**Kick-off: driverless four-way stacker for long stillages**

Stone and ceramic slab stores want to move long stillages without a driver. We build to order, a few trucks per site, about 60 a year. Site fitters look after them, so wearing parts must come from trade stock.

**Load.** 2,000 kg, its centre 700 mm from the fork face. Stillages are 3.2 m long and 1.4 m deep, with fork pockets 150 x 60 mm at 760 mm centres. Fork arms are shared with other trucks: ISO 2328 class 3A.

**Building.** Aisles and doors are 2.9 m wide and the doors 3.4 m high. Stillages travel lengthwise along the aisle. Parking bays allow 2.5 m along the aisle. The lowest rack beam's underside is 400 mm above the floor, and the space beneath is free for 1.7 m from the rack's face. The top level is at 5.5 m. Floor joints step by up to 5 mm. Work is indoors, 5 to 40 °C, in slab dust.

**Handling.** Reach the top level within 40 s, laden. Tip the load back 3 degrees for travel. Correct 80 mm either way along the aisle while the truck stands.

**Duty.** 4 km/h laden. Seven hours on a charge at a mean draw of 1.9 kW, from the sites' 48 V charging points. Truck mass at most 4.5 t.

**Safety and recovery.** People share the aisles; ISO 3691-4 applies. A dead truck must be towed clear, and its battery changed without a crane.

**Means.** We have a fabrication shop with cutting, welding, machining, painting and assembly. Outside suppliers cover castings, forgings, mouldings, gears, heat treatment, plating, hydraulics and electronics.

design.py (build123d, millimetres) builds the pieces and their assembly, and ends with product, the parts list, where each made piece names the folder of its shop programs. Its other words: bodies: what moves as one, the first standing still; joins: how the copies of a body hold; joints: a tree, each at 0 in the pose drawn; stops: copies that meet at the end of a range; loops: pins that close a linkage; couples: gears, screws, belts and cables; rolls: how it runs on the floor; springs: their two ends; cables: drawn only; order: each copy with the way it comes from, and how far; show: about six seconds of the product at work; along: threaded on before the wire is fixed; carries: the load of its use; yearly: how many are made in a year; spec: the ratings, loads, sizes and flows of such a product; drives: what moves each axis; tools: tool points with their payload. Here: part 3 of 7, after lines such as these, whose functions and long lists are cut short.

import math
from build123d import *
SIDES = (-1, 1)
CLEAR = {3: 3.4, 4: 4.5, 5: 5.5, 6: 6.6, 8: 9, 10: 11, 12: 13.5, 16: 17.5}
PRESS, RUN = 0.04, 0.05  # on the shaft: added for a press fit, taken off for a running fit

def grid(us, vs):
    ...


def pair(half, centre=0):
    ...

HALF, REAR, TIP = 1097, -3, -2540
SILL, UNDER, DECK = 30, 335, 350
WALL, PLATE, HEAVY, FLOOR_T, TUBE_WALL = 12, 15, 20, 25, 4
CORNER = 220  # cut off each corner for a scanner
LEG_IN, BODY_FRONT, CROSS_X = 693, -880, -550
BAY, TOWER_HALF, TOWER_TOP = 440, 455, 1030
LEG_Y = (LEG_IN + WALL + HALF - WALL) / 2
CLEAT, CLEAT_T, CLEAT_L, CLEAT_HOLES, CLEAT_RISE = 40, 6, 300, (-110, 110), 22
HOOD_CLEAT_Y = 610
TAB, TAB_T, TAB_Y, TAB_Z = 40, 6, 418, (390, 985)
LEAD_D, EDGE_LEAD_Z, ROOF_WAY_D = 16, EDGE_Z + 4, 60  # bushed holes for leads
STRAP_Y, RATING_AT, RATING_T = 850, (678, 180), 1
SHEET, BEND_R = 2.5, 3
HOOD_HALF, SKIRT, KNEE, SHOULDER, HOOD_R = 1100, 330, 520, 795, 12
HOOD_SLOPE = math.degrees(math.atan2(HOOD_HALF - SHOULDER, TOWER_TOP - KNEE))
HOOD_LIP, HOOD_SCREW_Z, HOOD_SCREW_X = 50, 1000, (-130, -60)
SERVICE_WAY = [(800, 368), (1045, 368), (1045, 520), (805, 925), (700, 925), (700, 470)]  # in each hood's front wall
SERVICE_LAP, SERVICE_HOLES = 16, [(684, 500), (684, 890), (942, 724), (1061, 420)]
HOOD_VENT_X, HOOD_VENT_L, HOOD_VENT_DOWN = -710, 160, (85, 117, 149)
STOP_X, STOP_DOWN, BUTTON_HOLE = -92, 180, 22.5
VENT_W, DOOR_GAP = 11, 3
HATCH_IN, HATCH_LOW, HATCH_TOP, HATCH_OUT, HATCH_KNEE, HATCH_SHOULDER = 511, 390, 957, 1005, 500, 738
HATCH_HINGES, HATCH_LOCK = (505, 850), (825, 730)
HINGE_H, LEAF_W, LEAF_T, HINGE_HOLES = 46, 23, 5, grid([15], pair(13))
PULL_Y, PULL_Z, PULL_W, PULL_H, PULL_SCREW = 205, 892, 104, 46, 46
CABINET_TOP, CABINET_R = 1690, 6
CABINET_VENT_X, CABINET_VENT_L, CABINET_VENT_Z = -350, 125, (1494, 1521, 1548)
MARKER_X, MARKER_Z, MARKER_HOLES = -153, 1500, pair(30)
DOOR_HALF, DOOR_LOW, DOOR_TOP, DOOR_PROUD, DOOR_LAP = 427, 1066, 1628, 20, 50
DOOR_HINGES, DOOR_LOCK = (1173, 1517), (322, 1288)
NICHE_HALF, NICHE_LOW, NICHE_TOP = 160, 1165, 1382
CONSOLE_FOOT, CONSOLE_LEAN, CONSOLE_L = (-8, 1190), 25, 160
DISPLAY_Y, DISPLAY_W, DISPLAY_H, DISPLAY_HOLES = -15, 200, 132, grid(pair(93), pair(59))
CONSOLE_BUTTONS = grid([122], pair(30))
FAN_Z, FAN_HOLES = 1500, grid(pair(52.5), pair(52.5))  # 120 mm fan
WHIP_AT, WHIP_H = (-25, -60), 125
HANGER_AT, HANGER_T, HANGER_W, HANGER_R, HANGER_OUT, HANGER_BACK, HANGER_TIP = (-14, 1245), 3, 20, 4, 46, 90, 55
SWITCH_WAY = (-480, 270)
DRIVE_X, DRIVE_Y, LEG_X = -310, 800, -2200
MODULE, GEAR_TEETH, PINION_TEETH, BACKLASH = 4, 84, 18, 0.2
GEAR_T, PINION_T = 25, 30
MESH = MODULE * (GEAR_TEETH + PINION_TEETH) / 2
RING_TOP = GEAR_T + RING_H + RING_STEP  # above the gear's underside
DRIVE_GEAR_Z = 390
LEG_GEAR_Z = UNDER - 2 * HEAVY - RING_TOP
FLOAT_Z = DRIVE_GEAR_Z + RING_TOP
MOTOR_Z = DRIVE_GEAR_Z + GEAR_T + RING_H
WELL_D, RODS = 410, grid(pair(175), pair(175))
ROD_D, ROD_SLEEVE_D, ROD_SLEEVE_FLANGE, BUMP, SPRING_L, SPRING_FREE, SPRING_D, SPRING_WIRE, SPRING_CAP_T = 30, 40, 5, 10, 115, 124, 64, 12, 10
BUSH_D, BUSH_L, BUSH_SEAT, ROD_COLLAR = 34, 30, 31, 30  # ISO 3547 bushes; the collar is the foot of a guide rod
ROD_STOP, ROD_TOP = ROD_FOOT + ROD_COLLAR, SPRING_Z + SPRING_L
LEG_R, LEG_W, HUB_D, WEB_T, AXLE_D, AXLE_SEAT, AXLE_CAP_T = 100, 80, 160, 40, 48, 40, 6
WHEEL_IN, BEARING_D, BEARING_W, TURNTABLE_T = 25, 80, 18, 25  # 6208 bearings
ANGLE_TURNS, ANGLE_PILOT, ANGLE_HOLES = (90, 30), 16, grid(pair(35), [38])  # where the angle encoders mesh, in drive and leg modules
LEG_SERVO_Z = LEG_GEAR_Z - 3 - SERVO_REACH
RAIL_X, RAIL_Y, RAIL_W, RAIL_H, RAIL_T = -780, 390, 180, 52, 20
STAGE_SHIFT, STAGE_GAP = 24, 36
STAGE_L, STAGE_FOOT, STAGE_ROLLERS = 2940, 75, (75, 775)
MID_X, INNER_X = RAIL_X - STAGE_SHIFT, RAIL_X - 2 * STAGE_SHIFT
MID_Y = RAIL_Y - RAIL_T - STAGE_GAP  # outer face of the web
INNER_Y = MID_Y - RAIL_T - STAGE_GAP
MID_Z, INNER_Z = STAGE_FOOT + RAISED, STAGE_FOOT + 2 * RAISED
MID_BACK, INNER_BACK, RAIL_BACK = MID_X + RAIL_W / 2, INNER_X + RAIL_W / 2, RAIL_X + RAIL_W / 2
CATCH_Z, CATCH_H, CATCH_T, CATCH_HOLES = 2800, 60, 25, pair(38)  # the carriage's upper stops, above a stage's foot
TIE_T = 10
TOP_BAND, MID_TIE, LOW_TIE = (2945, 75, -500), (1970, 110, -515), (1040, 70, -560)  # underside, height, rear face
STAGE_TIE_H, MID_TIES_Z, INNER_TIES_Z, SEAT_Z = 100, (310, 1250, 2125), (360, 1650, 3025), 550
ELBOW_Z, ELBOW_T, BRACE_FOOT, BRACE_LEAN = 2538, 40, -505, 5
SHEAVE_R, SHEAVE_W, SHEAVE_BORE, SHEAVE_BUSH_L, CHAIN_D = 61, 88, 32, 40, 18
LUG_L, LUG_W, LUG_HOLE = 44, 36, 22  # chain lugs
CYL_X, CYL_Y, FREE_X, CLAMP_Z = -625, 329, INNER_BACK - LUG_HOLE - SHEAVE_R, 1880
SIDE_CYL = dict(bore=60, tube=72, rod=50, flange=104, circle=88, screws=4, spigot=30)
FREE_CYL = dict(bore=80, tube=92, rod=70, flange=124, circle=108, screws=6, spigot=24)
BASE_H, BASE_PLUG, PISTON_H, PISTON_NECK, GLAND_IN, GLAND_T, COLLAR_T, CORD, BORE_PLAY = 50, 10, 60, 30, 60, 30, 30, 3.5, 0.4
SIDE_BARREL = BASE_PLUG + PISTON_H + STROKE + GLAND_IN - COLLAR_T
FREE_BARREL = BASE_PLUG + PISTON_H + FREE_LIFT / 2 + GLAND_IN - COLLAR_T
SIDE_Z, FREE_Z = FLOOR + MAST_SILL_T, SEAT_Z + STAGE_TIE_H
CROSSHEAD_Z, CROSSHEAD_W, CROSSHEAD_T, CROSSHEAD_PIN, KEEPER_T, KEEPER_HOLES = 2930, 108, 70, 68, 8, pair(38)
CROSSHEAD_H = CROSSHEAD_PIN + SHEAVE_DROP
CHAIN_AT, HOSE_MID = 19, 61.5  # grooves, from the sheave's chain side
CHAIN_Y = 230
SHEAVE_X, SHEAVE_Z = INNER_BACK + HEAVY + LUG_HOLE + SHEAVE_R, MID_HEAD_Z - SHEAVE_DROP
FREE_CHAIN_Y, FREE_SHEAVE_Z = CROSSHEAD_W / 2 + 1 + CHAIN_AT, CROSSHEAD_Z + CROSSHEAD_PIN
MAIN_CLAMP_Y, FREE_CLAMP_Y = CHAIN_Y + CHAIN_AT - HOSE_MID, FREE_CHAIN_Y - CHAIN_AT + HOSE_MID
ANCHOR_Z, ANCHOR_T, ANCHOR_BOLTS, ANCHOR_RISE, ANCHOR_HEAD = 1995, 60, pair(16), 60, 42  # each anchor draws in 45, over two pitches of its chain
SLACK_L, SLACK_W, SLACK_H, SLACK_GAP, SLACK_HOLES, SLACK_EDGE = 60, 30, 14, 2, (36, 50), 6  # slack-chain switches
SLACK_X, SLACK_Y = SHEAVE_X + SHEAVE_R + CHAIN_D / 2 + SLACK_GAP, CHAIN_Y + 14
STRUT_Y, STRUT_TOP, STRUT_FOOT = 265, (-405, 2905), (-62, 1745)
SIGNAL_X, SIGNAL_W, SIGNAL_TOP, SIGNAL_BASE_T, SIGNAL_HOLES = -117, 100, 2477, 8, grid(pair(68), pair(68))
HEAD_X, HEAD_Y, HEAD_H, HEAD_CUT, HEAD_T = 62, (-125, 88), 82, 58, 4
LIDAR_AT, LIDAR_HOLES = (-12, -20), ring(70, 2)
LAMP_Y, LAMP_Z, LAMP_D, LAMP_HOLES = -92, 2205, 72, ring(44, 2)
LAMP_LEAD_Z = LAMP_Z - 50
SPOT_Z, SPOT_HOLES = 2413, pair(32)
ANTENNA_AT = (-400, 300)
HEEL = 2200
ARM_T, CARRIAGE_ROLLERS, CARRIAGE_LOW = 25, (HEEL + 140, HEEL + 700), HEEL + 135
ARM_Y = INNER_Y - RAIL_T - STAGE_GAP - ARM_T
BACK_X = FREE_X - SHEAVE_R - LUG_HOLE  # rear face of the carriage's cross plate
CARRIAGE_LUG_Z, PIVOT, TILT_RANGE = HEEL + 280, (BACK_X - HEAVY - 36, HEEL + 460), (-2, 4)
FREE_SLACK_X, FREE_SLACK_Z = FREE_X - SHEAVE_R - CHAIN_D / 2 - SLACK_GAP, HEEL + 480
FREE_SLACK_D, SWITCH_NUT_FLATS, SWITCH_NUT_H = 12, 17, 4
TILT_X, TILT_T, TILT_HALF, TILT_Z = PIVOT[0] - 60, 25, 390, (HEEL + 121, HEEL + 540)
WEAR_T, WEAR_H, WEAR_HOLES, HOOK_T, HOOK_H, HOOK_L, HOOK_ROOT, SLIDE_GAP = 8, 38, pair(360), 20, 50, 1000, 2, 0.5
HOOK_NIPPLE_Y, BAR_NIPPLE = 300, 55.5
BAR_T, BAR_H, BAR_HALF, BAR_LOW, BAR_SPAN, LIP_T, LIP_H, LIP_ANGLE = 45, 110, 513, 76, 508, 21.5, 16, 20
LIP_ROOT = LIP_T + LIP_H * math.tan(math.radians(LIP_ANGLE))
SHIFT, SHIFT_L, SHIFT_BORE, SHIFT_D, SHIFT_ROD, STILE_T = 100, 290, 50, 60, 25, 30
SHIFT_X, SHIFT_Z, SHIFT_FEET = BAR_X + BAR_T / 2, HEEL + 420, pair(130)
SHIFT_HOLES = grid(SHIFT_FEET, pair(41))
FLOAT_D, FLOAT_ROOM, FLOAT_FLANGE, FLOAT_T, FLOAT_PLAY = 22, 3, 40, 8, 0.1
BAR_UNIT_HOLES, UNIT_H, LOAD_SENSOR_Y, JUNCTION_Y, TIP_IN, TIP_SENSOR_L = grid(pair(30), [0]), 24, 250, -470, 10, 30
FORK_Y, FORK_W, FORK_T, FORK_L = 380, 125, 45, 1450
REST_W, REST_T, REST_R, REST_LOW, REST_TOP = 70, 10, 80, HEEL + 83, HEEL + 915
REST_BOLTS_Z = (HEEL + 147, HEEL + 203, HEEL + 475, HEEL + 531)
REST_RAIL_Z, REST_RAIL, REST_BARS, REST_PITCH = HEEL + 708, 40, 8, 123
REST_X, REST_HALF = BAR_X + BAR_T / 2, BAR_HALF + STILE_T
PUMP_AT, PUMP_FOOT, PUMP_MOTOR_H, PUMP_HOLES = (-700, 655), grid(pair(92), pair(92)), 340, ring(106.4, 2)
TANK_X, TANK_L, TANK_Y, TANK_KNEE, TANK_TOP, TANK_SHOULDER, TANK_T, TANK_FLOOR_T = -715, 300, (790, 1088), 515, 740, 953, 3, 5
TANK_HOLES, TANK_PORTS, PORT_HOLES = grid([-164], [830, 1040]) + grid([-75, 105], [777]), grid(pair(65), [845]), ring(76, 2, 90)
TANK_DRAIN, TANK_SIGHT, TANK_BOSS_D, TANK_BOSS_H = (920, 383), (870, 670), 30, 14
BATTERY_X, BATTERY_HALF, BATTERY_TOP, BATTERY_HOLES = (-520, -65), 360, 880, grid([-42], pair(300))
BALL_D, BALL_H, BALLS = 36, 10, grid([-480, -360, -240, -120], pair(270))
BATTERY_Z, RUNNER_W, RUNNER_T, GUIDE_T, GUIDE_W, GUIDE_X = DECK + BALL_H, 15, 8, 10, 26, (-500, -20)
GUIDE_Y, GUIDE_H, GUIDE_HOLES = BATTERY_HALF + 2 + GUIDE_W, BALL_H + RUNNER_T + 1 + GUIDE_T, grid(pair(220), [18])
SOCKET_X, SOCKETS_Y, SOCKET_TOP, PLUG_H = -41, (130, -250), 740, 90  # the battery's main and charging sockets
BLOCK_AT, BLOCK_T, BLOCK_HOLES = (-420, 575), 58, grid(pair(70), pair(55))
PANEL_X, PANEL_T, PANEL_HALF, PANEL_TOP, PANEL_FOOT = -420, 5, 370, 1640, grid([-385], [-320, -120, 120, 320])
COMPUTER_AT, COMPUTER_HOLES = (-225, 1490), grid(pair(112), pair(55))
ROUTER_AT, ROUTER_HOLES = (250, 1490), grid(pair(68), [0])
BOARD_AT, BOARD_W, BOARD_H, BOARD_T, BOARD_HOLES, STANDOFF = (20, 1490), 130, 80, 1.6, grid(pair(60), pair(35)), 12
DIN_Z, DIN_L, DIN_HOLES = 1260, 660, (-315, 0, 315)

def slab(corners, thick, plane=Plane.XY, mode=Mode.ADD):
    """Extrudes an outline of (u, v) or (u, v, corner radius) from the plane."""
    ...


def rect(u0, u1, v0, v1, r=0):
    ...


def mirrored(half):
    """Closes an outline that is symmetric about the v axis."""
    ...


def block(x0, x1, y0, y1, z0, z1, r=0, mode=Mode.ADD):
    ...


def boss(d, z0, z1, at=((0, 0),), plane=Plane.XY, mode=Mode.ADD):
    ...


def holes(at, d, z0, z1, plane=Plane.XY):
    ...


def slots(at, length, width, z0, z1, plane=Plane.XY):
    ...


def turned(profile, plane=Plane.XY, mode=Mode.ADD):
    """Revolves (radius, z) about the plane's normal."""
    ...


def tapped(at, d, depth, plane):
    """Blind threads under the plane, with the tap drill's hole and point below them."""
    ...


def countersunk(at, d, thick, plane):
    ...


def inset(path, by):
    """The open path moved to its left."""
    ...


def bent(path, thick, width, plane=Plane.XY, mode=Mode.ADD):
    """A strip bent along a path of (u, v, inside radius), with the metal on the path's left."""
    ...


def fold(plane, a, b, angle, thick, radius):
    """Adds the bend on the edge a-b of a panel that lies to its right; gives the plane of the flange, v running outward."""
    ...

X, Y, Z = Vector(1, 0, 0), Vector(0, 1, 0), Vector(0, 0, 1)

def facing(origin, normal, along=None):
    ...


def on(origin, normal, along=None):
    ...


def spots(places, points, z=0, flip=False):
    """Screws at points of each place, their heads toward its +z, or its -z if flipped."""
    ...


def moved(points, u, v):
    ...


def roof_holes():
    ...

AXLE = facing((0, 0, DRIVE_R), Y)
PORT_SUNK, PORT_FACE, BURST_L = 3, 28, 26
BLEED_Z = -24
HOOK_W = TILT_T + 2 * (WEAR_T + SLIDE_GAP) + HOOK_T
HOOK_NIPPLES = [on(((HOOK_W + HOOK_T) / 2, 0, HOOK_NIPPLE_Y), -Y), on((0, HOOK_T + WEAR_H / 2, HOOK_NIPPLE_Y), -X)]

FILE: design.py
def make_shift_hook():  # welded to its bar right through the bevel, with a sealing run under the root
    bevel = HOOK_T - HOOK_ROOT
    with BuildPart() as hook:
        slab([(0, 0), (HOOK_W - bevel, 0), (HOOK_W, bevel), (HOOK_W, HOOK_T), (HOOK_T, HOOK_T), (HOOK_T, HOOK_H), (0, HOOK_H)], HOOK_L, Plane.XY.offset(-HOOK_L / 2))
        for nipple in HOOK_NIPPLES:
            holes([(0, 0)], 6, -HOOK_T, 0, Plane(nipple))
    return hook.part


def make_fork_bar():  # ISO 2328 class 3 lip; x = 0 is the front, z = 0 the lip's top
    with BuildPart() as bar:
        slab([(0, -BAR_H), (BAR_T, -BAR_H), (BAR_T, -LIP_H), (LIP_ROOT, -LIP_H), (LIP_T, 0), (0, 0)], 2 * BAR_HALF, Plane.XZ.offset(-BAR_HALF))
        tapped(grid([LIP_T / 2], pair(FORK_Y)), 10, 18, Plane.XY)
        holes([(0, -BAR_NIPPLE)], 6, 0, 9, Plane.YZ)  # greases the wear cap's front face
        holes([(0, -BAR_NIPPLE)], 5, 9, BAR_T, Plane.YZ)
        tapped([(BAR_T / 2, y + u) for y in (0, *pair(LOAD_SENSOR_Y), JUNCTION_Y) for u, _ in BAR_UNIT_HOLES], 5, 10, facing((0, 0, -BAR_H), -Z))  # for the sensors on the lower bar
    return bar.part


def make_end_stile():
    with BuildPart() as stile:
        block(*pair(BAR_T / 2), HEEL + BAR_LOW + LIP_H, HEEL + BAR_LOW + BAR_SPAN - LIP_H, 0, STILE_T)
        holes(grid([0], REST_BOLTS_Z), 12, 0, STILE_T)
        holes([(0, SHIFT_Z)], FLOAT_D + 2 * FLOAT_ROOM, 0, STILE_T)
    return stile.part


def make_shift_barrel():  # z = 0 on the tilt plate, the rod points to +x
    axis, bore = Plane.YZ.shift_origin((0, 0, TILT_X - SHIFT_X)), SHIFT_BORE / 2
    with BuildPart() as barrel:
        boss(SHIFT_D, *pair(SHIFT_L / 2), plane=axis)
        for u in SHIFT_FEET:
            block(*pair(15, u), *pair(SHIFT_D / 2 + 1), 0, SHIFT_D + 2)
            block(*pair(15, u), -52, 52, 0, 12, 4)
        turned([(0, -SHIFT - 15), (bore, -SHIFT - 15), (bore, SHIFT + 15), (SHIFT_ROD / 2 + RUN, SHIFT + 15), (SHIFT_ROD / 2 + RUN, SHIFT_L), (0, SHIFT_L)], axis, Mode.SUBTRACT)
        holes(SHIFT_HOLES, CLEAR[10], 0, 12)
    return barrel.part


SHIFT_END = BAR_HALF - FLOAT_PLAY - FLOAT_T


def make_shift_rod():
    piston, r = SHIFT_BORE / 2 - RUN, SHIFT_ROD / 2
    with BuildPart() as rod:
        turned([(0, -15), (piston, -15), (piston, 15), (r, 15), (r, SHIFT_END), (0, SHIFT_END)])
        tapped([(0, 0)], 12, 23, Plane.XY.offset(SHIFT_END))
    return rod.part


def make_float_collar():  # a pair, screwed tight to the rod, pushes and pulls the stile and floats 3 in it; z = 0 is the stile's middle
    face, bore = STILE_T / 2 + FLOAT_PLAY, CLEAR[12] / 2
    with BuildPart() as collar:
        turned([(bore, 0), (FLOAT_D / 2 - 0.5, 0), (FLOAT_D / 2, 0.5), (FLOAT_D / 2, face), (FLOAT_FLANGE / 2, face), (FLOAT_FLANGE / 2, face + FLOAT_T - 1), (FLOAT_FLANGE / 2 - 1, face + FLOAT_T), (bore, face + FLOAT_T)])
    return collar.part


def make_grease_nipple():
    with BuildPart() as nipple:
        hexagon(7, 0, 3)
        turned([(0, -6), (3, -6), (3, 3), (2.2, 4), (2.2, 6), (3.2, 8), (2, 10.5), (0, 10.5)])
    return nipple.part


FORK_TIP, TIP_V, LEAD_UP = -FORK_T - FORK_L, FORK_T - 7, 230
FORK_WAY = [(FORK_TIP + TIP_SENSOR_L, TIP_V), (-FORK_L / 2, FORK_T / 2, 200), (-FORK_T / 2, FORK_T / 2, 40), (-FORK_T / 2, LEAD_UP)]  # groove for the tip sensor's lead


def make_fork():  # u = 0 is the shank's back, v = 0 the heel; ISO 2328 class 3A hooks
    top, low, play = BAR_LOW + BAR_SPAN, BAR_LOW, 1
    with BuildPart() as fork:
        slab([(0, 0, 12), (0, low - 30), (42, low - 30, 8), (42, low + 11), (LIP_ROOT + play, low + 11), (LIP_T + play, low - 3), (0, low - 3), (0, top), (LIP_T + play, top), (LIP_ROOT + play, top - 14), (42, top - 14),
              (42, top + 30, 10), (-FORK_T, top + 30, 20), (-FORK_T, FORK_T, 30), (FORK_TIP, FORK_T, 2), (FORK_TIP, FORK_T - 14, 2), (-FORK_L / 2, 0)], FORK_W, Plane.XY.offset(-FORK_W / 2))
        holes([(0, top)], 8, *pair(FORK_W / 2))  # relief for the bar's edge
        holes([(TIP_V, FORK_W / 2 - TIP_IN)], 8, 0, TIP_SENSOR_L + 1, Plane.YZ.offset(FORK_TIP))
        bent([(*p, *c[2:]) for p, c in zip(inset(FORK_WAY, -3), FORK_WAY)], 6, TIP_IN + 3, Plane.XY.offset(FORK_W / 2 - TIP_IN - 3), Mode.SUBTRACT)
        holes([(LIP_T / 2, 0)], CLEAR[10], top, top + 30, facing((0, 0, 0), Y))  # lock screw
    return fork.part


def make_tip_sensor():
    with BuildPart() as sensor:
        boss(8, -TIP_SENSOR_L, -1)
    return sensor.part


def make_shift_magnet():  # passes under the shift sensor
    with BuildPart() as magnet:
        block(-37, 37, -8, 8, 0, 5, 4)
        block(-14, 14, -8, 8, 5, UNIT_H, 3)
        holes(BAR_UNIT_HOLES, CLEAR[5], 0, 5)
    return magnet.part


def make_backrest_hoop():
    half = REST_HALF + REST_T
    with BuildPart() as hoop:
        bent([(half, REST_LOW), (half, REST_TOP, REST_R), (-half, REST_TOP, REST_R), (-half, REST_LOW)], REST_T, REST_W, Plane.XY.offset(-REST_W / 2))
        holes(grid([0], REST_BOLTS_Z), CLEAR[12], -half, half, facing((0, 0, 0), -X, Z))
        holes([(0, SHIFT_Z)], FLOAT_FLANGE + 2 * FLOAT_ROOM + 2, -half, 0, facing((0, 0, 0), -X, Z))  # clears the shift rod's collar
    return hoop.part


def make_backrest_rail():
    with BuildPart() as rail:
        block(*pair(REST_RAIL / 2), *pair(REST_RAIL / 2), *pair(REST_HALF), 2 * TUBE_WALL)
        block(*pair(REST_RAIL / 2 - TUBE_WALL), *pair(REST_RAIL / 2 - TUBE_WALL), *pair(REST_HALF), TUBE_WALL, Mode.SUBTRACT)
        holes([(0, 0)], 7, 0, REST_RAIL / 2, Plane.YZ)  # vent
    return rail.part


def make_backrest_bar():
    with BuildPart() as bar:
        block(-12, 12, -6, 6, 0, REST_TOP - REST_T - REST_RAIL_Z - REST_RAIL)
    return bar.part


# ---- Hoods; ends, doors and panels are drawn in (y, z)
HOOD_PATH = [(HOOD_HALF, SKIRT), (HOOD_HALF, KNEE, HOOD_R), (SHOULDER, TOWER_TOP, HOOD_R), (TOWER_HALF, TOWER_TOP, BEND_R), (TOWER_HALF, TOWER_TOP - HOOD_LIP)]
HATCH = [(HATCH_IN, HATCH_LOW), (HATCH_OUT, HATCH_LOW), (HATCH_OUT, HATCH_KNEE), (HATCH_SHOULDER, HATCH_TOP), (HATCH_IN, HATCH_TOP)]
HATCH_AXIS = HATCH_IN - DOOR_GAP / 2


def slope_plane(s):
    lean = math.radians(HOOD_SLOPE)
    return facing((0, s * SHOULDER, TOWER_TOP), (0, s * math.cos(lean), math.sin(lean)))


def lining(path, thick):
    """The corners of a plate that fits inside a bent strip."""
    return [(*p, *c[2:]) for p, c in zip(inset(path, thick), path)]


def make_right_hood():
    with BuildPart() as hood:
        bent(HOOD_PATH, SHEET, -BODY_FRONT, Plane.YZ.offset(BODY_FRONT))
        slots(grid([HOOD_VENT_X], HOOD_VENT_DOWN), HOOD_VENT_L, VENT_W, -SHEET, 0, slope_plane(1))
        holes([(STOP_X, STOP_DOWN)], BUTTON_HOLE, -SHEET, 0, slope_plane(1))
        holes(grid(HOOD_SCREW_X, [HOOD_SCREW_Z]), CLEAR[6], -SHEET, 0, Plane.XZ.offset(-TOWER_HALF))
    return hood.part


def make_left_hood():
    with BuildPart() as hood:
        add(make_right_hood())
        mirror(about=Plane.XZ, mode=Mode.REPLACE)
    return hood.part


def hood_end(low):
    inner = lining(HOOD_PATH, SHEET)
    slab([(inner[0][0], low), *inner[1:-1], (inner[-1][0], low)], SHEET)


def make_hood_front():
    with BuildPart() as wall:
        hood_end(DECK)
        holes(grid([HOOD_CLEAT_Y + u for u in CLEAT_HOLES], [DECK + CLEAT_RISE]), CLEAR[6], 0, SHEET)
        slab([(*p, 10) for p in SERVICE_WAY], SHEET, mode=Mode.SUBTRACT)
        holes(SERVICE_HOLES, 8, 0, SHEET)
    return wall.part


def make_service_cover():  # behind the left one lie the oil's filler, filter, sight glass and drain
    outline = inset([SERVICE_WAY[-1], *SERVICE_WAY, SERVICE_WAY[0]], -SERVICE_LAP - 12)[1:-1]
    with BuildPart() as cover:
        slab([(u, max(v, DECK + 2), 8) for u, v in outline], SHEET)
        holes(SERVICE_HOLES, CLEAR[6], 0, SHEET)
    return cover.part


def make_weld_nut():
    with BuildPart() as nut:
        hexagon(11, 0, 5)
        holes([(0, 0)], 6, 0, 5)
    return nut.part


def make_hood_back():
    with BuildPart() as wall:
        hood_end(SKIRT)
        slab([(*p, 8) for p in inset([HATCH[-1], *HATCH, HATCH[0]], -DOOR_GAP)[1:-1]], SHEET, mode=Mode.SUBTRACT)
        holes([(HATCH_AXIS - u, z + v) for z in HATCH_HINGES for u, v in HINGE_HOLES], CLEAR[5], 0, SHEET)
    return wall.part


def make_hatch():
    with BuildPart() as hatch:
        slab([(*p, 5) for p in HATCH], SHEET)
        holes([(HATCH_AXIS + u, z + v) for z in HATCH_HINGES for u, v in HINGE_HOLES], CLEAR[5], 0, SHEET)
        holes([HATCH_LOCK], BUTTON_HOLE, 0, SHEET)
    return hatch.part


def make_battery_panel():
    with BuildPart() as panel:
        slab(rect(*pair(TOWER_HALF - 2), SKIRT, TOWER_TOP - PLATE - 1, 3), SHEET)
        for y in pair(PULL_Y):
            slab(rect(*pair(39, y), *pair(18, PULL_Z), 3), SHEET, mode=Mode.SUBTRACT)
            holes(grid(pair(PULL_SCREW, y), [PULL_Z]), CLEAR[3], 0, SHEET)
        holes(grid(pair(TAB_Y), TAB_Z), CLEAR[6], 0, SHEET)
    return panel.part


def make_pocket_pull():
    with BuildPart() as pull:
        block(*pair(PULL_W / 2), *pair(PULL_H / 2), 0, 5, 4)
        block(-38.5, 38.5, -17.5, 17.5, -20, 0, 3)
        block(-36, 36, -15, 15, -18, 5, 2, Mode.SUBTRACT)
        holes(grid(pair(PULL_SCREW), [0]), 3, 0, 4.2)
    return pull.part


KNUCKLE = facing((0, 0, 6), Y)


def make_hinge_leaf(s):  # s = -1 is the fixed leaf with the pin, 1 the door's leaf
    with BuildPart() as leaf:
        block(*sorted((s * 6.5, s * LEAF_W)), *pair(HINGE_H / 2), 0, LEAF_T)
        for v0, v1 in [(-9.9, 9.9)] if s > 0 else [(-HINGE_H / 2, -10), (10, HINGE_H / 2)]:
            boss(11, v0, v1, plane=KNUCKLE)
            block(*sorted((s * 2, s * 7)), v0, v1, 0, LEAF_T)
        boss(5.1 if s > 0 else 5, -10, 10, plane=KNUCKLE, mode=Mode.SUBTRACT if s > 0 else Mode.ADD)
        countersunk([(s * u, v) for u, v in HINGE_HOLES], 5, LEAF_T, Plane.XY.offset(LEAF_T))
    return leaf.part


NUT_PLATE_T = 8


def make_nut_plate():  # behind each hinge leaf, where the sheet is too thin for a thread
    with BuildPart() as plate:
        block(-8, 8, *pair(HINGE_H / 2), -NUT_PLATE_T, 0)
        holes([(0, v) for _, v in HINGE_HOLES], 5, -NUT_PLATE_T, 0)
    return plate.part


LOCK_TURN, LOCK_SQUARE, CAM_T, CAM_REACH, CAM_PLAY = 90, 8, 4, 68, 0.5
LOCK_L = DOOR_PROUD + SHEET + CAM_PLAY
CAM_END = LOCK_L + CAM_T - 0.5


def sector(radius, start, end, z0, z1, mode=Mode.ADD):
    with BuildSketch(Plane(Rot(0, 0, start) * Plane.XZ.location)) as sketch:
        Polygon((0, z0), (radius, z0), (radius, z1), (0, z1), align=None)
    revolve(sketch.sketch, Axis.Z, end - start, mode=mode)


def make_lock():
    with BuildPart() as lock:
        block(-35, 35, -14, 14, 0, 7, 10)
        boss(22, 1 - LOCK_L, 11)
        holes([(0, 0)], 14.1, -LOCK_L, 11)
        sector(9.6, -20, LOCK_TURN + 20, 0.9, 5.1, Mode.SUBTRACT)
    return lock.part


def make_lock_core():  # its lug ends the turn
    with BuildPart() as core:
        boss(14, -LOCK_L, 11)
        sector(9.5, -20, 20, 1, 5)
        block(*pair(LOCK_SQUARE / 2), *pair(LOCK_SQUARE / 2), -CAM_END, -LOCK_L, 1)
        block(-5, 5, -1.5, 1.5, 6, 11, mode=Mode.SUBTRACT)
        tapped([(0, 0)], 6, 12, facing((0, 0, -CAM_END), -Z))
    return core.part


def make_hatch_stop():  # a rebate strip behind the sill
    with BuildPart() as stop:
        slab(rect(HATCH_IN + 10, HATCH_OUT - 10, HATCH_LOW - 20, HATCH_LOW + 10, 3), SHEET)
    return stop.part


def cam_square():
    block(*pair(LOCK_SQUARE / 2 + 0.1), *pair(LOCK_SQUARE / 2 + 0.1), -LOCK_L - CAM_T, -LOCK_L, mode=Mode.SUBTRACT)


def make_hatch_cam():  # cranked, so that its tip lies just behind the hood's wall
    low, high = -LOCK_L - CAM_T, -SHEET - CAM_PLAY - CAM_T
    with BuildPart() as cam:
        bent([(-12, low), (20, low, 6), (42, high, 6), (CAM_REACH, high)], CAM_T, 20, Plane.XZ.offset(-10))
        cam_square()
    return cam.part


def make_door_cam():
    with BuildPart() as cam:
        block(-12, CAM_REACH, -10, 10, -LOCK_L - CAM_T, -LOCK_L, 4)
        cam_square()
    return cam.part


def make_panel_nut():  # M22 x 1
    with BuildPart() as nut:
        with BuildSketch():
            RegularPolygon(13.5, 6, major_radius=False)
            Circle(11, mode=Mode.SUBTRACT)
        extrude(amount=5)
    return nut.part


def make_button(head, high):  # for a 22 mm panel hole
    with BuildPart() as button:
        turned([(0, -46), (10, -46), (10, -14), (11, -14), (11, 0), (14.5, 0), (14.5, 8), (9, 9), (9, high - 13), (head / 2, high - 12), (head / 2, high - 4), (head / 2 - 6, high), (0, high)])
    return button.part


# ---- Cabinet
CABINET_PATH = [(TOWER_HALF, TOWER_TOP), (TOWER_HALF, CABINET_TOP, CABINET_R), (-TOWER_HALF, CABINET_TOP, CABINET_R), (-TOWER_HALF, TOWER_TOP)]
DOOR_AXIS = -DOOR_HALF - DOOR_GAP / 2
DOOR_BACK = DOOR_PROUD - SHEET
LEAN = math.radians(CONSOLE_LEAN)
CONSOLE_TOP = (CONSOLE_FOOT[0] - CONSOLE_L * math.sin(LEAN), CONSOLE_FOOT[1] + CONSOLE_L * math.cos(LEAN))
CONSOLE = facing(((CONSOLE_FOOT[0] + CONSOLE_TOP[0]) / 2, 0, (CONSOLE_FOOT[1] + CONSOLE_TOP[1]) / 2), (math.cos(LEAN), 0, math.sin(LEAN)), Y)


def make_cabinet_shell():
    roof = (CABINET_TOP - SHEET, CABINET_TOP)
    with BuildPart() as shell:
        bent(CABINET_PATH, SHEET, -CROSS_X, Plane.YZ.offset(CROSS_X))
        slots(grid([CABINET_VENT_X], CABINET_VENT_Z), CABINET_VENT_L, VENT_W, *pair(TOWER_HALF), Plane.XZ)
        holes(grid([MARKER_X], [MARKER_Z + v for v in MARKER_HOLES]), CLEAR[4], *pair(TOWER_HALF), Plane.XZ)
        holes([(MARKER_X, MARKER_Z)], 14, *pair(TOWER_HALF), Plane.XZ)
        holes(roof_holes()[0], CLEAR[12], *roof)
        holes(roof_holes()[1], CLEAR[8], *roof)
        holes([(SIGNAL_X, 0)], ROOF_WAY_D, *roof)
        holes([ANTENNA_AT], BUTTON_HOLE, *roof)
        holes([WHIP_AT], CLEAR[8], *roof)
        holes(grid([SWITCH_WAY[0]], pair(SWITCH_WAY[1])), LEAD_D, *roof)
    return shell.part


def make_hanger():  # for the service pendant
    with BuildPart() as hanger:
        bent([(0, HANGER_BACK), (0, 0, HANGER_R), (HANGER_OUT, 0, HANGER_R), (HANGER_OUT, HANGER_TIP)], HANGER_T, HANGER_W, Plane.YZ.offset(-HANGER_W / 2))
    return hanger.part


def make_cabinet_front():  # faces the mast
    with BuildPart() as wall:
        slab(lining(CABINET_PATH, SHEET), SHEET)
        slots(grid([0], [FAN_Z + 16 * k for k in range(-2, 3)]), 88, 8, 0, SHEET)
        holes(moved(FAN_HOLES, 0, FAN_Z), CLEAR[4], 0, SHEET)
        holes(grid(CLEAT_HOLES, [TOWER_TOP + CLEAT_RISE]), CLEAR[6], 0, SHEET)
    return wall.part


def make_door_frame():
    with BuildPart() as frame:
        slab(lining(CABINET_PATH, SHEET), SHEET)
        slab(rect(*pair(DOOR_HALF - DOOR_LAP), DOOR_LOW + DOOR_LAP, DOOR_TOP - DOOR_LAP, 10), SHEET, mode=Mode.SUBTRACT)
        holes([(DOOR_AXIS - u, z + v) for z in DOOR_HINGES for u, v in HINGE_HOLES], CLEAR[5], 0, SHEET)
    return frame.part


def make_cabinet_door():  # z = 0 lies on the frame
    edge, face = BEND_R + SHEET, Plane.XY.offset(DOOR_BACK)
    corners = [c[:2] for c in rect(*pair(DOOR_HALF - edge), DOOR_LOW + edge, DOOR_TOP - edge)][::-1]
    with BuildPart() as door:
        slab(corners, SHEET, face)
        for a, b in zip(corners, corners[1:] + corners[:1]):
            slab(rect(0, math.dist(a, b), 0, DOOR_PROUD - edge), SHEET, fold(face, a, b, -90, SHEET, BEND_R))
        block(*pair(NICHE_HALF), NICHE_LOW, NICHE_TOP, DOOR_BACK, DOOR_PROUD, mode=Mode.SUBTRACT)
        holes([DOOR_LOCK], BUTTON_HOLE, DOOR_BACK, DOOR_PROUD)
        holes([(DOOR_AXIS + u, z + v) for z in DOOR_HINGES for u, v in HINGE_HOLES], CLEAR[5], DOOR_BACK, DOOR_PROUD)
    return door.part


def make_console():  # sill, sloping face and ceiling of the niche in the door
    with BuildPart() as console:
        bent([(DOOR_BACK, NICHE_LOW), (*CONSOLE_FOOT, BEND_R), (*CONSOLE_TOP, BEND_R), (DOOR_BACK, NICHE_TOP)], SHEET, 2 * NICHE_HALF, Plane.XZ.offset(-NICHE_HALF))
        slab(rect(*pair(DISPLAY_W / 2 - 12, DISPLAY_Y), *pair(DISPLAY_H / 2 - 13), 3), SHEET, CONSOLE.offset(-SHEET), Mode.SUBTRACT)
        holes(moved(DISPLAY_HOLES, DISPLAY_Y, 0), CLEAR[4], -SHEET, 0, CONSOLE)
        holes(CONSOLE_BUTTONS, BUTTON_HOLE, -SHEET, 0, CONSOLE)
    return console.part


def make_console_cheek():
    with BuildPart() as cheek:
        slab([(DOOR_BACK, NICHE_LOW - 9), (DOOR_BACK, NICHE_TOP + 8), (CONSOLE_TOP[0] - 9, CONSOLE_TOP[1] + 4, 4), (CONSOLE_FOOT[0] - 6, CONSOLE_FOOT[1] - 4, 4)], SHEET)
    return cheek.part


def make_hinge_block():
    with BuildPart() as spacer:
        block(-LEAF_W - 3, -3, *pair(HINGE_H / 2), 0, DOOR_PROUD)
        holes([(-u, v) for u, v in HINGE_HOLES], CLEAR[5], 0, DOOR_PROUD)
    return spacer.part

def make_display():
    with BuildPart() as display:
        block(*pair(DISPLAY_W / 2), *pair(DISPLAY_H / 2), 0, 8, 5)
        block(*pair(DISPLAY_W / 2 - 13), *pair(DISPLAY_H / 2 - 14), -35, 0, 3)
        block(-84, 84, -52, 52, 6, 8, mode=Mode.SUBTRACT)
        holes(DISPLAY_HOLES, 4, 0, 6.5)
    return display.part


def make_display_glass():
    with BuildPart() as glass:
        block(-84, 84, -52, 52, 6, 7.5)
    return glass.part


def make_marker_lamp():
    with BuildPart() as lamp:
        block(-14, 14, -45, 45, 0, 22, 10)
        fillet(lamp.faces().sort_by(Axis.Z)[-1].edges(), 7)
        tapped(grid([0], MARKER_HOLES), 4, 11, facing((0, 0, 0), -Z))
    return lamp.part


def make_rating_plate():
    with BuildPart() as plate:
        slab(rect(-58, 58, -36, 36, 4), RATING_T)
    return plate.part


def make_fan():
    with BuildPart() as fan:
        block(-60, 60, -60, 60, 0, 25, 6)
        turned([(22, 0), (57, 0), (57, 25), (22, 25)], mode=Mode.SUBTRACT)
        block(-58, 58, -3, 3, 21, 25)
        for k in range(7):
            slab(rect(20, 55, -9, 9), 1.5, Plane(Pos(0, 0, 11) * Rot(0, 0, 360 * k / 7) * Rot(30, 0, 0)))
        holes(FAN_HOLES, 4, 0, 25)
    return fan.part


# ---- Signal post
HEAD_PATH = [(HEAD_Y[1], 0), (HEAD_Y[1], HEAD_H - HEAD_T, HEAD_T), (HEAD_Y[0] + HEAD_CUT, HEAD_H - HEAD_T, HEAD_T), (HEAD_Y[0], HEAD_H - HEAD_T - HEAD_CUT, HEAD_T), (HEAD_Y[0], 0)]
SIGNAL_Z = CABINET_TOP + SIGNAL_BASE_T
SHELF_T = 8


def make_signal_base():
    with BuildPart() as base:
        slab(rect(-82, 82, -82, 82, 10), SIGNAL_BASE_T)
        holes(SIGNAL_HOLES, CLEAR[8], 0, SIGNAL_BASE_T)
        holes([(0, 0)], ROOF_WAY_D, 0, SIGNAL_BASE_T)
    return base.part


def make_signal_post():
    half, wall = SIGNAL_W / 2, TUBE_WALL
    with BuildPart() as post:
        block(-half, half, -half, half, 0, SIGNAL_TOP - SIGNAL_Z, 2 * wall)
        block(*pair(half - wall), *pair(half - wall), 0, SIGNAL_TOP - SIGNAL_Z, wall, Mode.SUBTRACT)
        holes([(0, LAMP_LEAD_Z - SIGNAL_Z)], LEAD_D, 0, half, Plane.XZ)
        holes([(0, SPOT_Z - SIGNAL_Z)], 14, -half, 0, Plane.XZ)
        holes(grid([0], [SPOT_Z - SIGNAL_Z + v for v in SPOT_HOLES]), 4, -half, 0, Plane.XZ)
    return post.part


def make_lamp_shelf():
    with BuildPart() as shelf:
        slab([(-40, -SIGNAL_W / 2), (-40, LAMP_Y - 42, 25), (40, LAMP_Y - 42, 25), (40, -SIGNAL_W / 2)], SHELF_T)
        holes(moved(LAMP_HOLES, 0, LAMP_Y), CLEAR[6], 0, SHELF_T)
        holes([(0, LAMP_Y)], 18, 0, SHELF_T)
    return shelf.part


def make_head_floor():
    with BuildPart() as floor:
        slab(rect(*pair(HEAD_X), *HEAD_Y), HEAD_T)
        holes([(0, 0)], 70, 0, HEAD_T)
    return floor.part


def make_head_shell():
    top = HEAD_H - HEAD_T
    with BuildPart() as shell:
        bent(HEAD_PATH, HEAD_T, 2 * HEAD_X, Plane.YZ.offset(-HEAD_X))
        holes(moved(LIDAR_HOLES, *LIDAR_AT), 4, top - HEAD_T, top)
        holes([LIDAR_AT], 24, top - HEAD_T, top)
    return shell.part


def make_head_cheek():
    with BuildPart() as cheek:
        slab(lining(HEAD_PATH, HEAD_T), SHEET)
    return cheek.part


def make_round_unit(d, high, flange, screws):  # lidar and spot lamp: a drum on a flange
    with BuildPart() as unit:
        turned([(0, 0), (flange / 2, 0), (flange / 2, 4), (d / 2, 4), (d / 2, high - 4), (d / 2 - 4, high), (0, high)])
        holes(screws, CLEAR[4], 0, 4)
    return unit.part


def make_antenna():  # on a hollow M22 stud
    with BuildPart() as antenna:
        turned([(0, -14), (11, -14), (11, 0), (40, 0), (40, 20), (34, 26), (0, 26)])
    return antenna.part


def make_whip_antenna():  # on a hollow M8 stud
    with BuildPart() as whip:
        turned([(0, -20), (4, -20), (4, 0), (8, 0), (8, 14), (4.5, 22), (3.5, WHIP_H - 2), (2, WHIP_H), (0, WHIP_H)])
    return whip.part


def make_lamp_tier(z0, z1):
    with BuildPart() as tier:
        turned([(0, z0), (LAMP_D / 2 - 2, z0), (LAMP_D / 2, z0 + 2), (LAMP_D / 2, z1 - 2), (LAMP_D / 2 - 2, z1), (0, z1)])
        if z0 == 0:
            tapped(LAMP_HOLES, 6, 14, facing((0, 0, 0), -Z))
    return tier.part


# ---- Hydraulic supply
TANK_FOOT, TANK_PORT_D, TANK_FLANGE_T = DECK + TANK_FLOOR_T, 50, 8
TANK_PATH = [(TANK_Y[1], TANK_FOOT), (TANK_Y[1], TANK_KNEE, 4), (TANK_SHOULDER, TANK_TOP, 4), (TANK_Y[0], TANK_TOP), (TANK_Y[0], TANK_FOOT)]


def make_tank_floor():
    with BuildPart() as floor:
        slab(rect(-TANK_L / 2 - 26, TANK_L / 2 + 6, TANK_Y[0] - 24, TANK_Y[1] + 5, 8), TANK_FLOOR_T)
        holes(TANK_HOLES, CLEAR[8], 0, TANK_FLOOR_T)
    return floor.part


def make_tank_shell():
    with BuildPart() as shell:
        bent(TANK_PATH[:-1], TANK_T, TANK_L, Plane.YZ.offset(-TANK_L / 2))
        holes(TANK_PORTS, TANK_PORT_D, TANK_TOP - TANK_T, TANK_TOP)
    return shell.part


def make_tank_flange():  # seal-welded onto the shell, which shuts the ends of its threads
    with BuildPart() as flange:
        slab(rect(-117, 117, *pair(50, TANK_PORTS[0][1]), 12), TANK_FLANGE_T)
        holes(TANK_PORTS, TANK_PORT_D, 0, TANK_FLANGE_T)
        holes([p for u, v in TANK_PORTS for p in moved(PORT_HOLES, u, v)], 6, 0, TANK_FLANGE_T)
    return flange.part


def make_tank_back():
    with BuildPart() as back:
        slab(rect(*pair(TANK_L / 2), TANK_FOOT, TANK_TOP - TANK_T), TANK_T)
    return back.part


def make_tank_end():
    with BuildPart() as end:
        slab(lining(TANK_PATH, TANK_T), TANK_T)
    return end.part


def make_tank_front():
    with BuildPart() as front:
        slab(lining(TANK_PATH, TANK_T), TANK_T)
        holes([TANK_DRAIN, TANK_SIGHT], 24, 0, TANK_T)
    return front.part


def make_tank_baffle():  # the returning oil goes round its far end, and sheds its air on the way to the strainer
    with BuildPart() as baffle:
        slab(rect(TANK_Y[0] + TANK_T, TANK_Y[0] + 200, TANK_FOOT, TANK_FOOT + 280), TANK_T)
    return baffle.part


def make_tank_boss():  # M20 x 1.5, seal-welded inside the front
    with BuildPart() as collar:
        turned([(10, -TANK_T), (11.8, -TANK_T), (11.8, 0), (TANK_BOSS_D / 2, 0), (TANK_BOSS_D / 2, TANK_BOSS_H - 1), (TANK_BOSS_D / 2 - 1, TANK_BOSS_H), (10, TANK_BOSS_H)])
    return collar.part


def make_tank_plug(window=0):
    with BuildPart() as plug:
        boss(20, -12, 0)
        boss(26, 0, 3)
        hexagon(22, 3, 9)
        if window:
            holes([(0, 0)], window, 7, 9)
    return plug.part


def make_tank_filter(deep):
    with BuildPart() as head:
        turned([(0, -deep), (24, -deep), (24, 0), (46, 0), (46, 6), (29, 6), (29, 62), (24, 68), (0, 68)])
        holes(PORT_HOLES, CLEAR[6], 0, 6)
    return head.part


def make_pump_motor():
    with BuildPart() as motor:
        block(-108, 108, -108, 108, 0, 15, 14)
        fins = [(95 - 6 * (k % 4 in (1, 2)), 50 + 14 * (k // 2)) for k in range(36)]
        turned([(0, 15), (95, 15), *fins, (95, PUMP_MOTOR_H), (41.3, PUMP_MOTOR_H), (41.3, PUMP_MOTOR_H - 8), (8, PUMP_MOTOR_H - 8), (8, PUMP_MOTOR_H - 36), (0, PUMP_MOTOR_H - 36)])
        block(85, 118, -40, 40, 40, 110, 4)  # terminal box
        holes(PUMP_FOOT, CLEAR[10], 0, 15)
        tapped(PUMP_HOLES, 10, 21, Plane.XY.offset(PUMP_MOTOR_H))
    return motor.part


def make_gear_pump():  # SAE J744 A: pilot 82.55, two bolts 106.4 apart, and a nine-tooth spline that is drawn plain
    with BuildPart() as pump:
        block(-66, 66, -50, 50, 0, 12, 30)
        block(-42, 42, -50, 50, 12, 125, 22)
        boss(82.55, -6, 0)
        boss(15.9, -32, -6)
        holes(PUMP_HOLES, CLEAR[10], 0, 12)
    return pump.part


def make_valve_block():
    with BuildPart() as valves:
        block(-85, 85, -85, 68, 0, BLOCK_T)
        boss(30, BLOCK_T, BLOCK_T + 22, grid([-36, 0, 36], pair(22)))  # solenoids
        holes(BLOCK_HOLES, CLEAR[8], 0, BLOCK_T)
    return valves.part


# ---- Electrics
def make_case(wide, high, deep, screws, d, ribs=0):
    """A bought unit in its case, on a flange with screw holes; its keyed sockets are on the +y side."""
    reach = [max(abs(p[k]) for p in screws) + 1.4 * d for k in (0, 1)]
    with BuildPart() as case:
        block(*pair(max(wide / 2, reach[0])), *pair(max(high / 2, reach[1])), 0, 5, 4)
        block(*pair(wide / 2), *pair(high / 2), 5, deep, 5)
        block(*pair(wide / 2 - 8), high / 2, high / 2 + 8, 14, deep - 5)
        for k in range(ribs):
            block(*pair(2.5, (k - (ribs - 1) / 2) * wide / (ribs + 1)), *pair(high / 2), deep - 6, deep, mode=Mode.SUBTRACT)
        holes(screws, CLEAR[d], 0, 5)
    return case.part


def make_battery():  # z = 0 rolls on the ball units
    back, top = BATTERY_X[1], BATTERY_TOP - BATTERY_Z
    with BuildPart() as battery:
        block(*BATTERY_X, *pair(BATTERY_HALF), 0, top, 8)
        block(*BATTERY_X, *pair(BATTERY_HALF + RUNNER_W), 0, RUNNER_T)  # its runners lie under the guides' lips, so that it can't tip
        block(BATTERY_X[0] + 8, BATTERY_X[0] + 18, *pair(BATTERY_HALF + 18), GUIDE_H - BALL_H + 2, GUIDE_H + 10)  # these lugs meet the stop screws
        block(back, back + 45, -340, 340, 0, RUNNER_T)
        bent([(back, -90), (back + 42, -90, 8), (back + 42, 90, 8), (back, 90)], 8, 25, Plane.XY.offset(160))  # pulling handle
        block(-135, -85, -60, 60, top, top + 12, 6)  # data socket
        for y in SOCKETS_Y:
            block(back, 2 * SOCKET_X - back, *pair(48, y), SOCKET_TOP - BATTERY_Z - 100, SOCKET_TOP - BATTERY_Z)
            block(*pair(18.2, SOCKET_X), *pair(40.2, y), SOCKET_TOP - BATTERY_Z - 50, SOCKET_TOP - BATTERY_Z, mode=Mode.SUBTRACT)
        holes(BATTERY_HOLES, CLEAR[12], 0, RUNNER_T)
    return battery.part


def make_battery_plug():  # DIN 43589; pulling the main one makes the truck dead
    with BuildPart() as plug:
        block(-18, 18, -40, 40, -49, 0)
        block(-22, 22, -46, 46, 0, PLUG_H, 6)
        for s in SIDES:
            block(-15, 15, *pair(10, s * 55), PLUG_H - 30, PLUG_H - 15, 4)  # grips
    return plug.part


def make_ball_unit():  # the ball is drawn as part of its cup
    r = (BALL_D + PRESS) / 2
    with BuildPart() as unit:
        turned([(0, -20), (r - 4, -20), (r, -14), (r, 0), (22.5, 0), (22.5, 3), (12, 5), (0, 5)])
        with Locations((0, 0, BALL_H - 11)):
            Sphere(11)
    return unit.part


def make_battery_guide():  # y = 0 is its back, z = 0 its top
    half = (GUIDE_X[1] - GUIDE_X[0]) / 2
    with BuildPart() as guide:
        slab([(0, 0), (GUIDE_W, 0), (GUIDE_W, GUIDE_T), (GUIDE_T, GUIDE_T), (GUIDE_T, GUIDE_H), (0, GUIDE_H)], 2 * half, Plane.YZ.offset(-half))
        holes(GUIDE_HOLES, 8, 0, GUIDE_T)
    return guide.part


def make_battery_sill():  # level with the balls; the battery is screwed down on it
    with BuildPart() as sill:
        block(BATTERY_X[1], BATTERY_X[1] + 45, -340, 340, 0, BALL_H)
        holes(BATTERY_HOLES, CLEAR[12], 0, BALL_H)
    return sill.part


def make_battery_buffer():
    with BuildPart() as buffer:
        block(-40, 40, -20, 20, 0, BATTERY_X[0] - CROSS_X - HEAVY, 4)
    return buffer.part


def make_equipment_panel():
    face = Plane.YZ.offset(PANEL_X)
    with BuildPart() as panel:
        bent([(PANEL_X - PANEL_T, PANEL_TOP), (PANEL_X - PANEL_T, TOWER_TOP, PANEL_T), (PANEL_X + 60, TOWER_TOP)], PANEL_T, 2 * PANEL_HALF, Plane.XZ.offset(-PANEL_HALF))
        holes(PANEL_FOOT, CLEAR[8], TOWER_TOP, TOWER_TOP + PANEL_T)
        holes(moved(COMPUTER_HOLES, *COMPUTER_AT) + moved(ROUTER_HOLES, *ROUTER_AT) + grid(DIN_HOLES, [DIN_Z]), 5, -PANEL_T, 0, face)
        holes(moved(BOARD_HOLES, *BOARD_AT), 4.2, -PANEL_T, 0, face)
        slots([(0, 1595)], 160, 40, -PANEL_T, 0, face)  # air and the fan's lead
    return panel.part


def make_din_rail():  # EN 60715, 35 x 7.5
    with BuildPart() as rail:
        slab(mirrored([(13.5, 0), (13.5, 6.5), (17.5, 6.5), (17.5, 7.5), (12.5, 7.5), (12.5, 1)]), DIN_L, Plane.YZ.offset(-DIN_L / 2))
        holes(grid(DIN_HOLES, [0]), CLEAR[5], 0, 1)
    return rail.part


def make_din_unit(wide):  # its foot clips over the rail's lips
    with BuildPart() as unit:
        slab(mirrored([(17.5, 7.5), (17.5, 6.5), (15, 6.5), (15, 3), (50, 3), (50, 70), (30, 70), (30, 100)]), wide, Plane.YZ.offset(-wide / 2))
    return unit.part


def make_valve_board():
    with BuildPart() as board:
        slab(rect(*pair(BOARD_W / 2), *pair(BOARD_H / 2)), BOARD_T)
        holes(BOARD_HOLES, 3.2, 0, BOARD_T)
    return board.part


# ---- Standard screws and nuts; a screw's z = 0 is the face under its head, or the top of a countersunk one
# Screws are class 10.9. They, the pistons' studs and the guide rods go in with medium threadlocker.
CAP_HEAD = {3: 5.5, 4: 7, 5: 8.5, 6: 10, 8: 13, 10: 16, 12: 18, 16: 24}
KEY_SIZE = {3: 2.5, 4: 3, 5: 4, 6: 5, 8: 6, 10: 8, 12: 10, 16: 14}
FLATS = {8: 13, 10: 16, 12: 18, 16: 24, 24: 36}


def hexagon(flats, z0, z1, mode=Mode.ADD):
    with BuildSketch(Plane.XY.offset(z0)) as sketch:
        RegularPolygon(flats / 2, 6, major_radius=False)
    extrude(sketch.sketch, amount=z1 - z0, dir=Z, mode=mode)


def make_screw(name):
    standard, size = name.split(" M")
    d, length = map(int, size.split("x"))
    shank = [(0, -length), (d / 2 - 0.5, -length), (d / 2, 0.5 - length)]
    with BuildPart() as screw:
        if standard == "ISO4762":
            turned([*shank, (d / 2, 0), (CAP_HEAD[d] / 2, 0), (CAP_HEAD[d] / 2, 0.9 * d), (CAP_HEAD[d] / 2 - 0.1 * d, d), (0, d)])
            hexagon(KEY_SIZE[d], 0.45 * d, d, Mode.SUBTRACT)
        elif standard == "ISO7380":
            turned([*shank, (d / 2, 0), (0.875 * d, 0), (0.875 * d, 0.1 * d), (0.7 * d, 0.36 * d), (0.4 * d, 0.55 * d), (0, 0.55 * d)])
            hexagon(0.62 * d, 0.2 * d, 0.55 * d, Mode.SUBTRACT)
        elif standard == "ISO10642":
            turned([*shank, (d / 2, -0.62 * d), (1.12 * d, 0), (0, 0)])
            hexagon(0.6 * d, -0.4 * d, 0, Mode.SUBTRACT)
        else:
            turned([*shank, (d / 2, 0), (0, 0)])
            hexagon(FLATS[d], 0, 0.625 * d)
    return screw.part


def make_nut(d, high):
    with BuildPart() as nut:
        hexagon(FLATS[d], 0, high)
        holes([(0, 0)], d, 0, high)
    return nut.part


def make_lock_nut(d, high):  # with a nylon insert
    with BuildPart() as nut:
        hexagon(FLATS[d], 0, high)
        boss(1.5 * d, high, high + 0.3 * d)
        holes([(0, 0)], d, 0, high + 0.3 * d)
    return nut.part


def make_standoff():
    with BuildPart() as standoff:
        boss(4.2, 0, STANDOFF)
        holes([(0, 0)], 3, 0, STANDOFF)
    return standoff.part


# ---- Where the sub-assemblies stand; lists run left, right
HERE = Location()
FLIP = Rot(180, 0, 0)
GUARD_IN = WALL + (CORNER - WALL) / 2
GUARDS = [Pos(x, s * (HALF - GUARD_IN), 0) * Rot(0, 0, s * turn) for x, turn in ((REAR - GUARD_IN, 45), (TIP + GUARD_IN, 135)) for s in SIDES]
DRIVES = [Pos(DRIVE_X, s * DRIVE_Y, 0) * Rot(0, 0, 90 - 90 * s) for s in SIDES]
LEGS = [Pos(LEG_X, s * LEG_Y, 0) for s in SIDES]
GEARS = [p * Pos(0, 0, DRIVE_GEAR_Z) for p in DRIVES] + [p * Pos(0, 0, LEG_GEAR_Z) for p in LEGS]
RINGS = [p * Pos(0, 0, GEAR_T) for p in GEARS]
SERVOS = [p * Pos(0, -MESH, FLOAT_Z + HEAVY) * FLIP for p in DRIVES] + [p * Pos(MESH, 0, LEG_SERVO_Z) for p in LEGS]
SHAFTS = SERVOS[:2] + [p * Rot(0, 0, 180 / PINION_TEETH) for p in SERVOS[2:]]  # a gap faces the gear's tooth
AXLES = [p * AXLE.location for p in DRIVES]
ANGLES = [p * Rot(0, 0, ANGLE_TURNS[k > 1]) * on((MESH, 0, RING_TOP), -Z, Y) for k, p in enumerate(GEARS)]
MOTORS = [p * Pos(0, 0, MOTOR_Z) for p in DRIVES]
GUIDES = spots(DRIVES, RODS)
GUIDE_BUSHES = [p * Pos(0, 0, z) for p in GUIDES for z in (ROD_STOP + BUSH_SEAT - BUSH_L, ROD_TOP - BUMP - BUSH_SEAT)]
LEG_AXLES = [p * on((0, 0, LEG_R), -Y) for p in LEGS]
LEG_WHEELS = [p * side for p in LEG_AXLES for side in (HERE, FLIP)]
BEARINGS = [p * Pos(0, 0, z) for p in LEG_WHEELS for z in (WHEEL_IN, WHEEL_IN + LEG_W - BEARING_W)]
STAGES = [(MID_X, MID_Y, MID_Z), (INNER_X, INNER_Y, INNER_Z)]
STAGE_RAILS = [[on((x, s * y, z), Z, -X * s) for x, y, z in STAGES] for s in SIDES]
ROLLERS = [on((x, s * y, z), Y * s) for x, y, z in (*[(x + STAGE_SHIFT, y, z + up) for x, y, z in STAGES for up in STAGE_ROLLERS], *[(INNER_X, ARM_Y + ARM_T, z) for z in CARRIAGE_ROLLERS]) for s in SIDES]
CATCHES = [on((INNER_X, s * (INNER_Y - RAIL_T), INNER_Z + CATCH_Z + CATCH_H / 2), -Y * s) for s in SIDES]
SIDE_CYLS = [Pos(CYL_X, s * CYL_Y, 0) * Rot(0, 0, -90 * s) for s in SIDES]
FREE_CYLS = [Pos(FREE_X, 0, 0)]
SIDE_MOUTHS = [Pos(CYL_X, s * CYL_Y, SIDE_Z + BASE_H + SIDE_BARREL + COLLAR_T) for s in SIDES]
FREE_MOUTHS = [Pos(FREE_X, 0, FREE_Z + BASE_H + FREE_BARREL + COLLAR_T) * Rot(0, 0, 90)]
BLEEDS = [p * on((c["flange"] / 2, 0, BLEED_Z), X) for places, c in ((SIDE_MOUTHS, SIDE_CYL), (FREE_MOUTHS, FREE_CYL)) for p in places]
KEEPER = Pos(FREE_X, 0, CROSSHEAD_Z + CROSSHEAD_H)
SLACK_SWITCHES = [on((SLACK_X, s * SLACK_Y, ELBOW_Z - SLACK_H / 2), Z * s, X) for s in SIDES]
FREE_SWITCHES = [on((FREE_SLACK_X, s * FREE_CHAIN_Y, FREE_SLACK_Z), X) for s in SIDES]
SWITCH_NUTS = [on((x, s * FREE_CHAIN_Y, FREE_SLACK_Z), X) for s in SIDES for x in (BACK_X - HEAVY - SWITCH_NUT_H, BACK_X)]
SHEAVES = [on((SHEAVE_X, s * (CHAIN_Y + CHAIN_AT), SHEAVE_Z), -Y * s) for s in SIDES] + [on((FREE_X, s * (FREE_CHAIN_Y - CHAIN_AT), FREE_SHEAVE_Z), Y * s) for s in SIDES]
LUG_YS = (CHAIN_Y + CHAIN_AT - SHEAVE_W - 1 - WALL, CHAIN_Y + CHAIN_AT + 1)
FOOT_LUG_Z, TIE_LUG_Z = INNER_TIES_Z[0] + 40, INNER_TIES_Z[1] + 40
CHAIN_LUGS = ([Pos(INNER_BACK + HEAVY, s * CHAIN_Y, FOOT_LUG_Z) for s in SIDES] + [Pos(INNER_BACK, s * FREE_CHAIN_Y, TIE_LUG_Z) * Rot(0, 0, 180) for s in SIDES]
              + [Pos(BACK_X, s * FREE_CHAIN_Y, CARRIAGE_LUG_Z) for s in SIDES])
BLOCKS = [Pos(SHEAVE_X + SHEAVE_R, s * CHAIN_Y, ANCHOR_Z) for s in SIDES]
ANCHORS = [p * Pos(LUG_HOLE, 0, ARM_T) for p in CHAIN_LUGS] + [p * Pos(0, 0, ANCHOR_T) for p in BLOCKS]
HOSE_CLAMPS = [on((x, s * y, z), X * way) for x, y, z, way in ((LOW_TIE[2] - TIE_T, MAIN_CLAMP_Y, LOW_TIE[0] + LOW_TIE[1] / 2, -1), (INNER_BACK + HEAVY, MAIN_CLAMP_Y, SEAT_Z + STAGE_TIE_H / 2, 1),
                                                               (INNER_BACK, FREE_CLAMP_Y, INNER_TIES_Z[0] + STAGE_TIE_H / 2, -1)) for s in SIDES]
PORTS = [p * on((c["tube"] / 2 - PORT_SUNK, 0, z + BASE_H / 2), X) for places, c, z in ((SIDE_CYLS, SIDE_CYL, SIDE_Z), (FREE_CYLS, FREE_CYL, FREE_Z)) for p in places]
NUT_H, LOCK_NUT_H = 14.8, 12
STRUT_WAY = Vector(STRUT_TOP[0] - STRUT_FOOT[0], 0, STRUT_TOP[1] - STRUT_FOOT[1]).normalized()
STRUTS = [on((STRUT_FOOT[0], s * STRUT_Y, STRUT_FOOT[1]), STRUT_WAY, Y.cross(STRUT_WAY)) for s in SIDES]
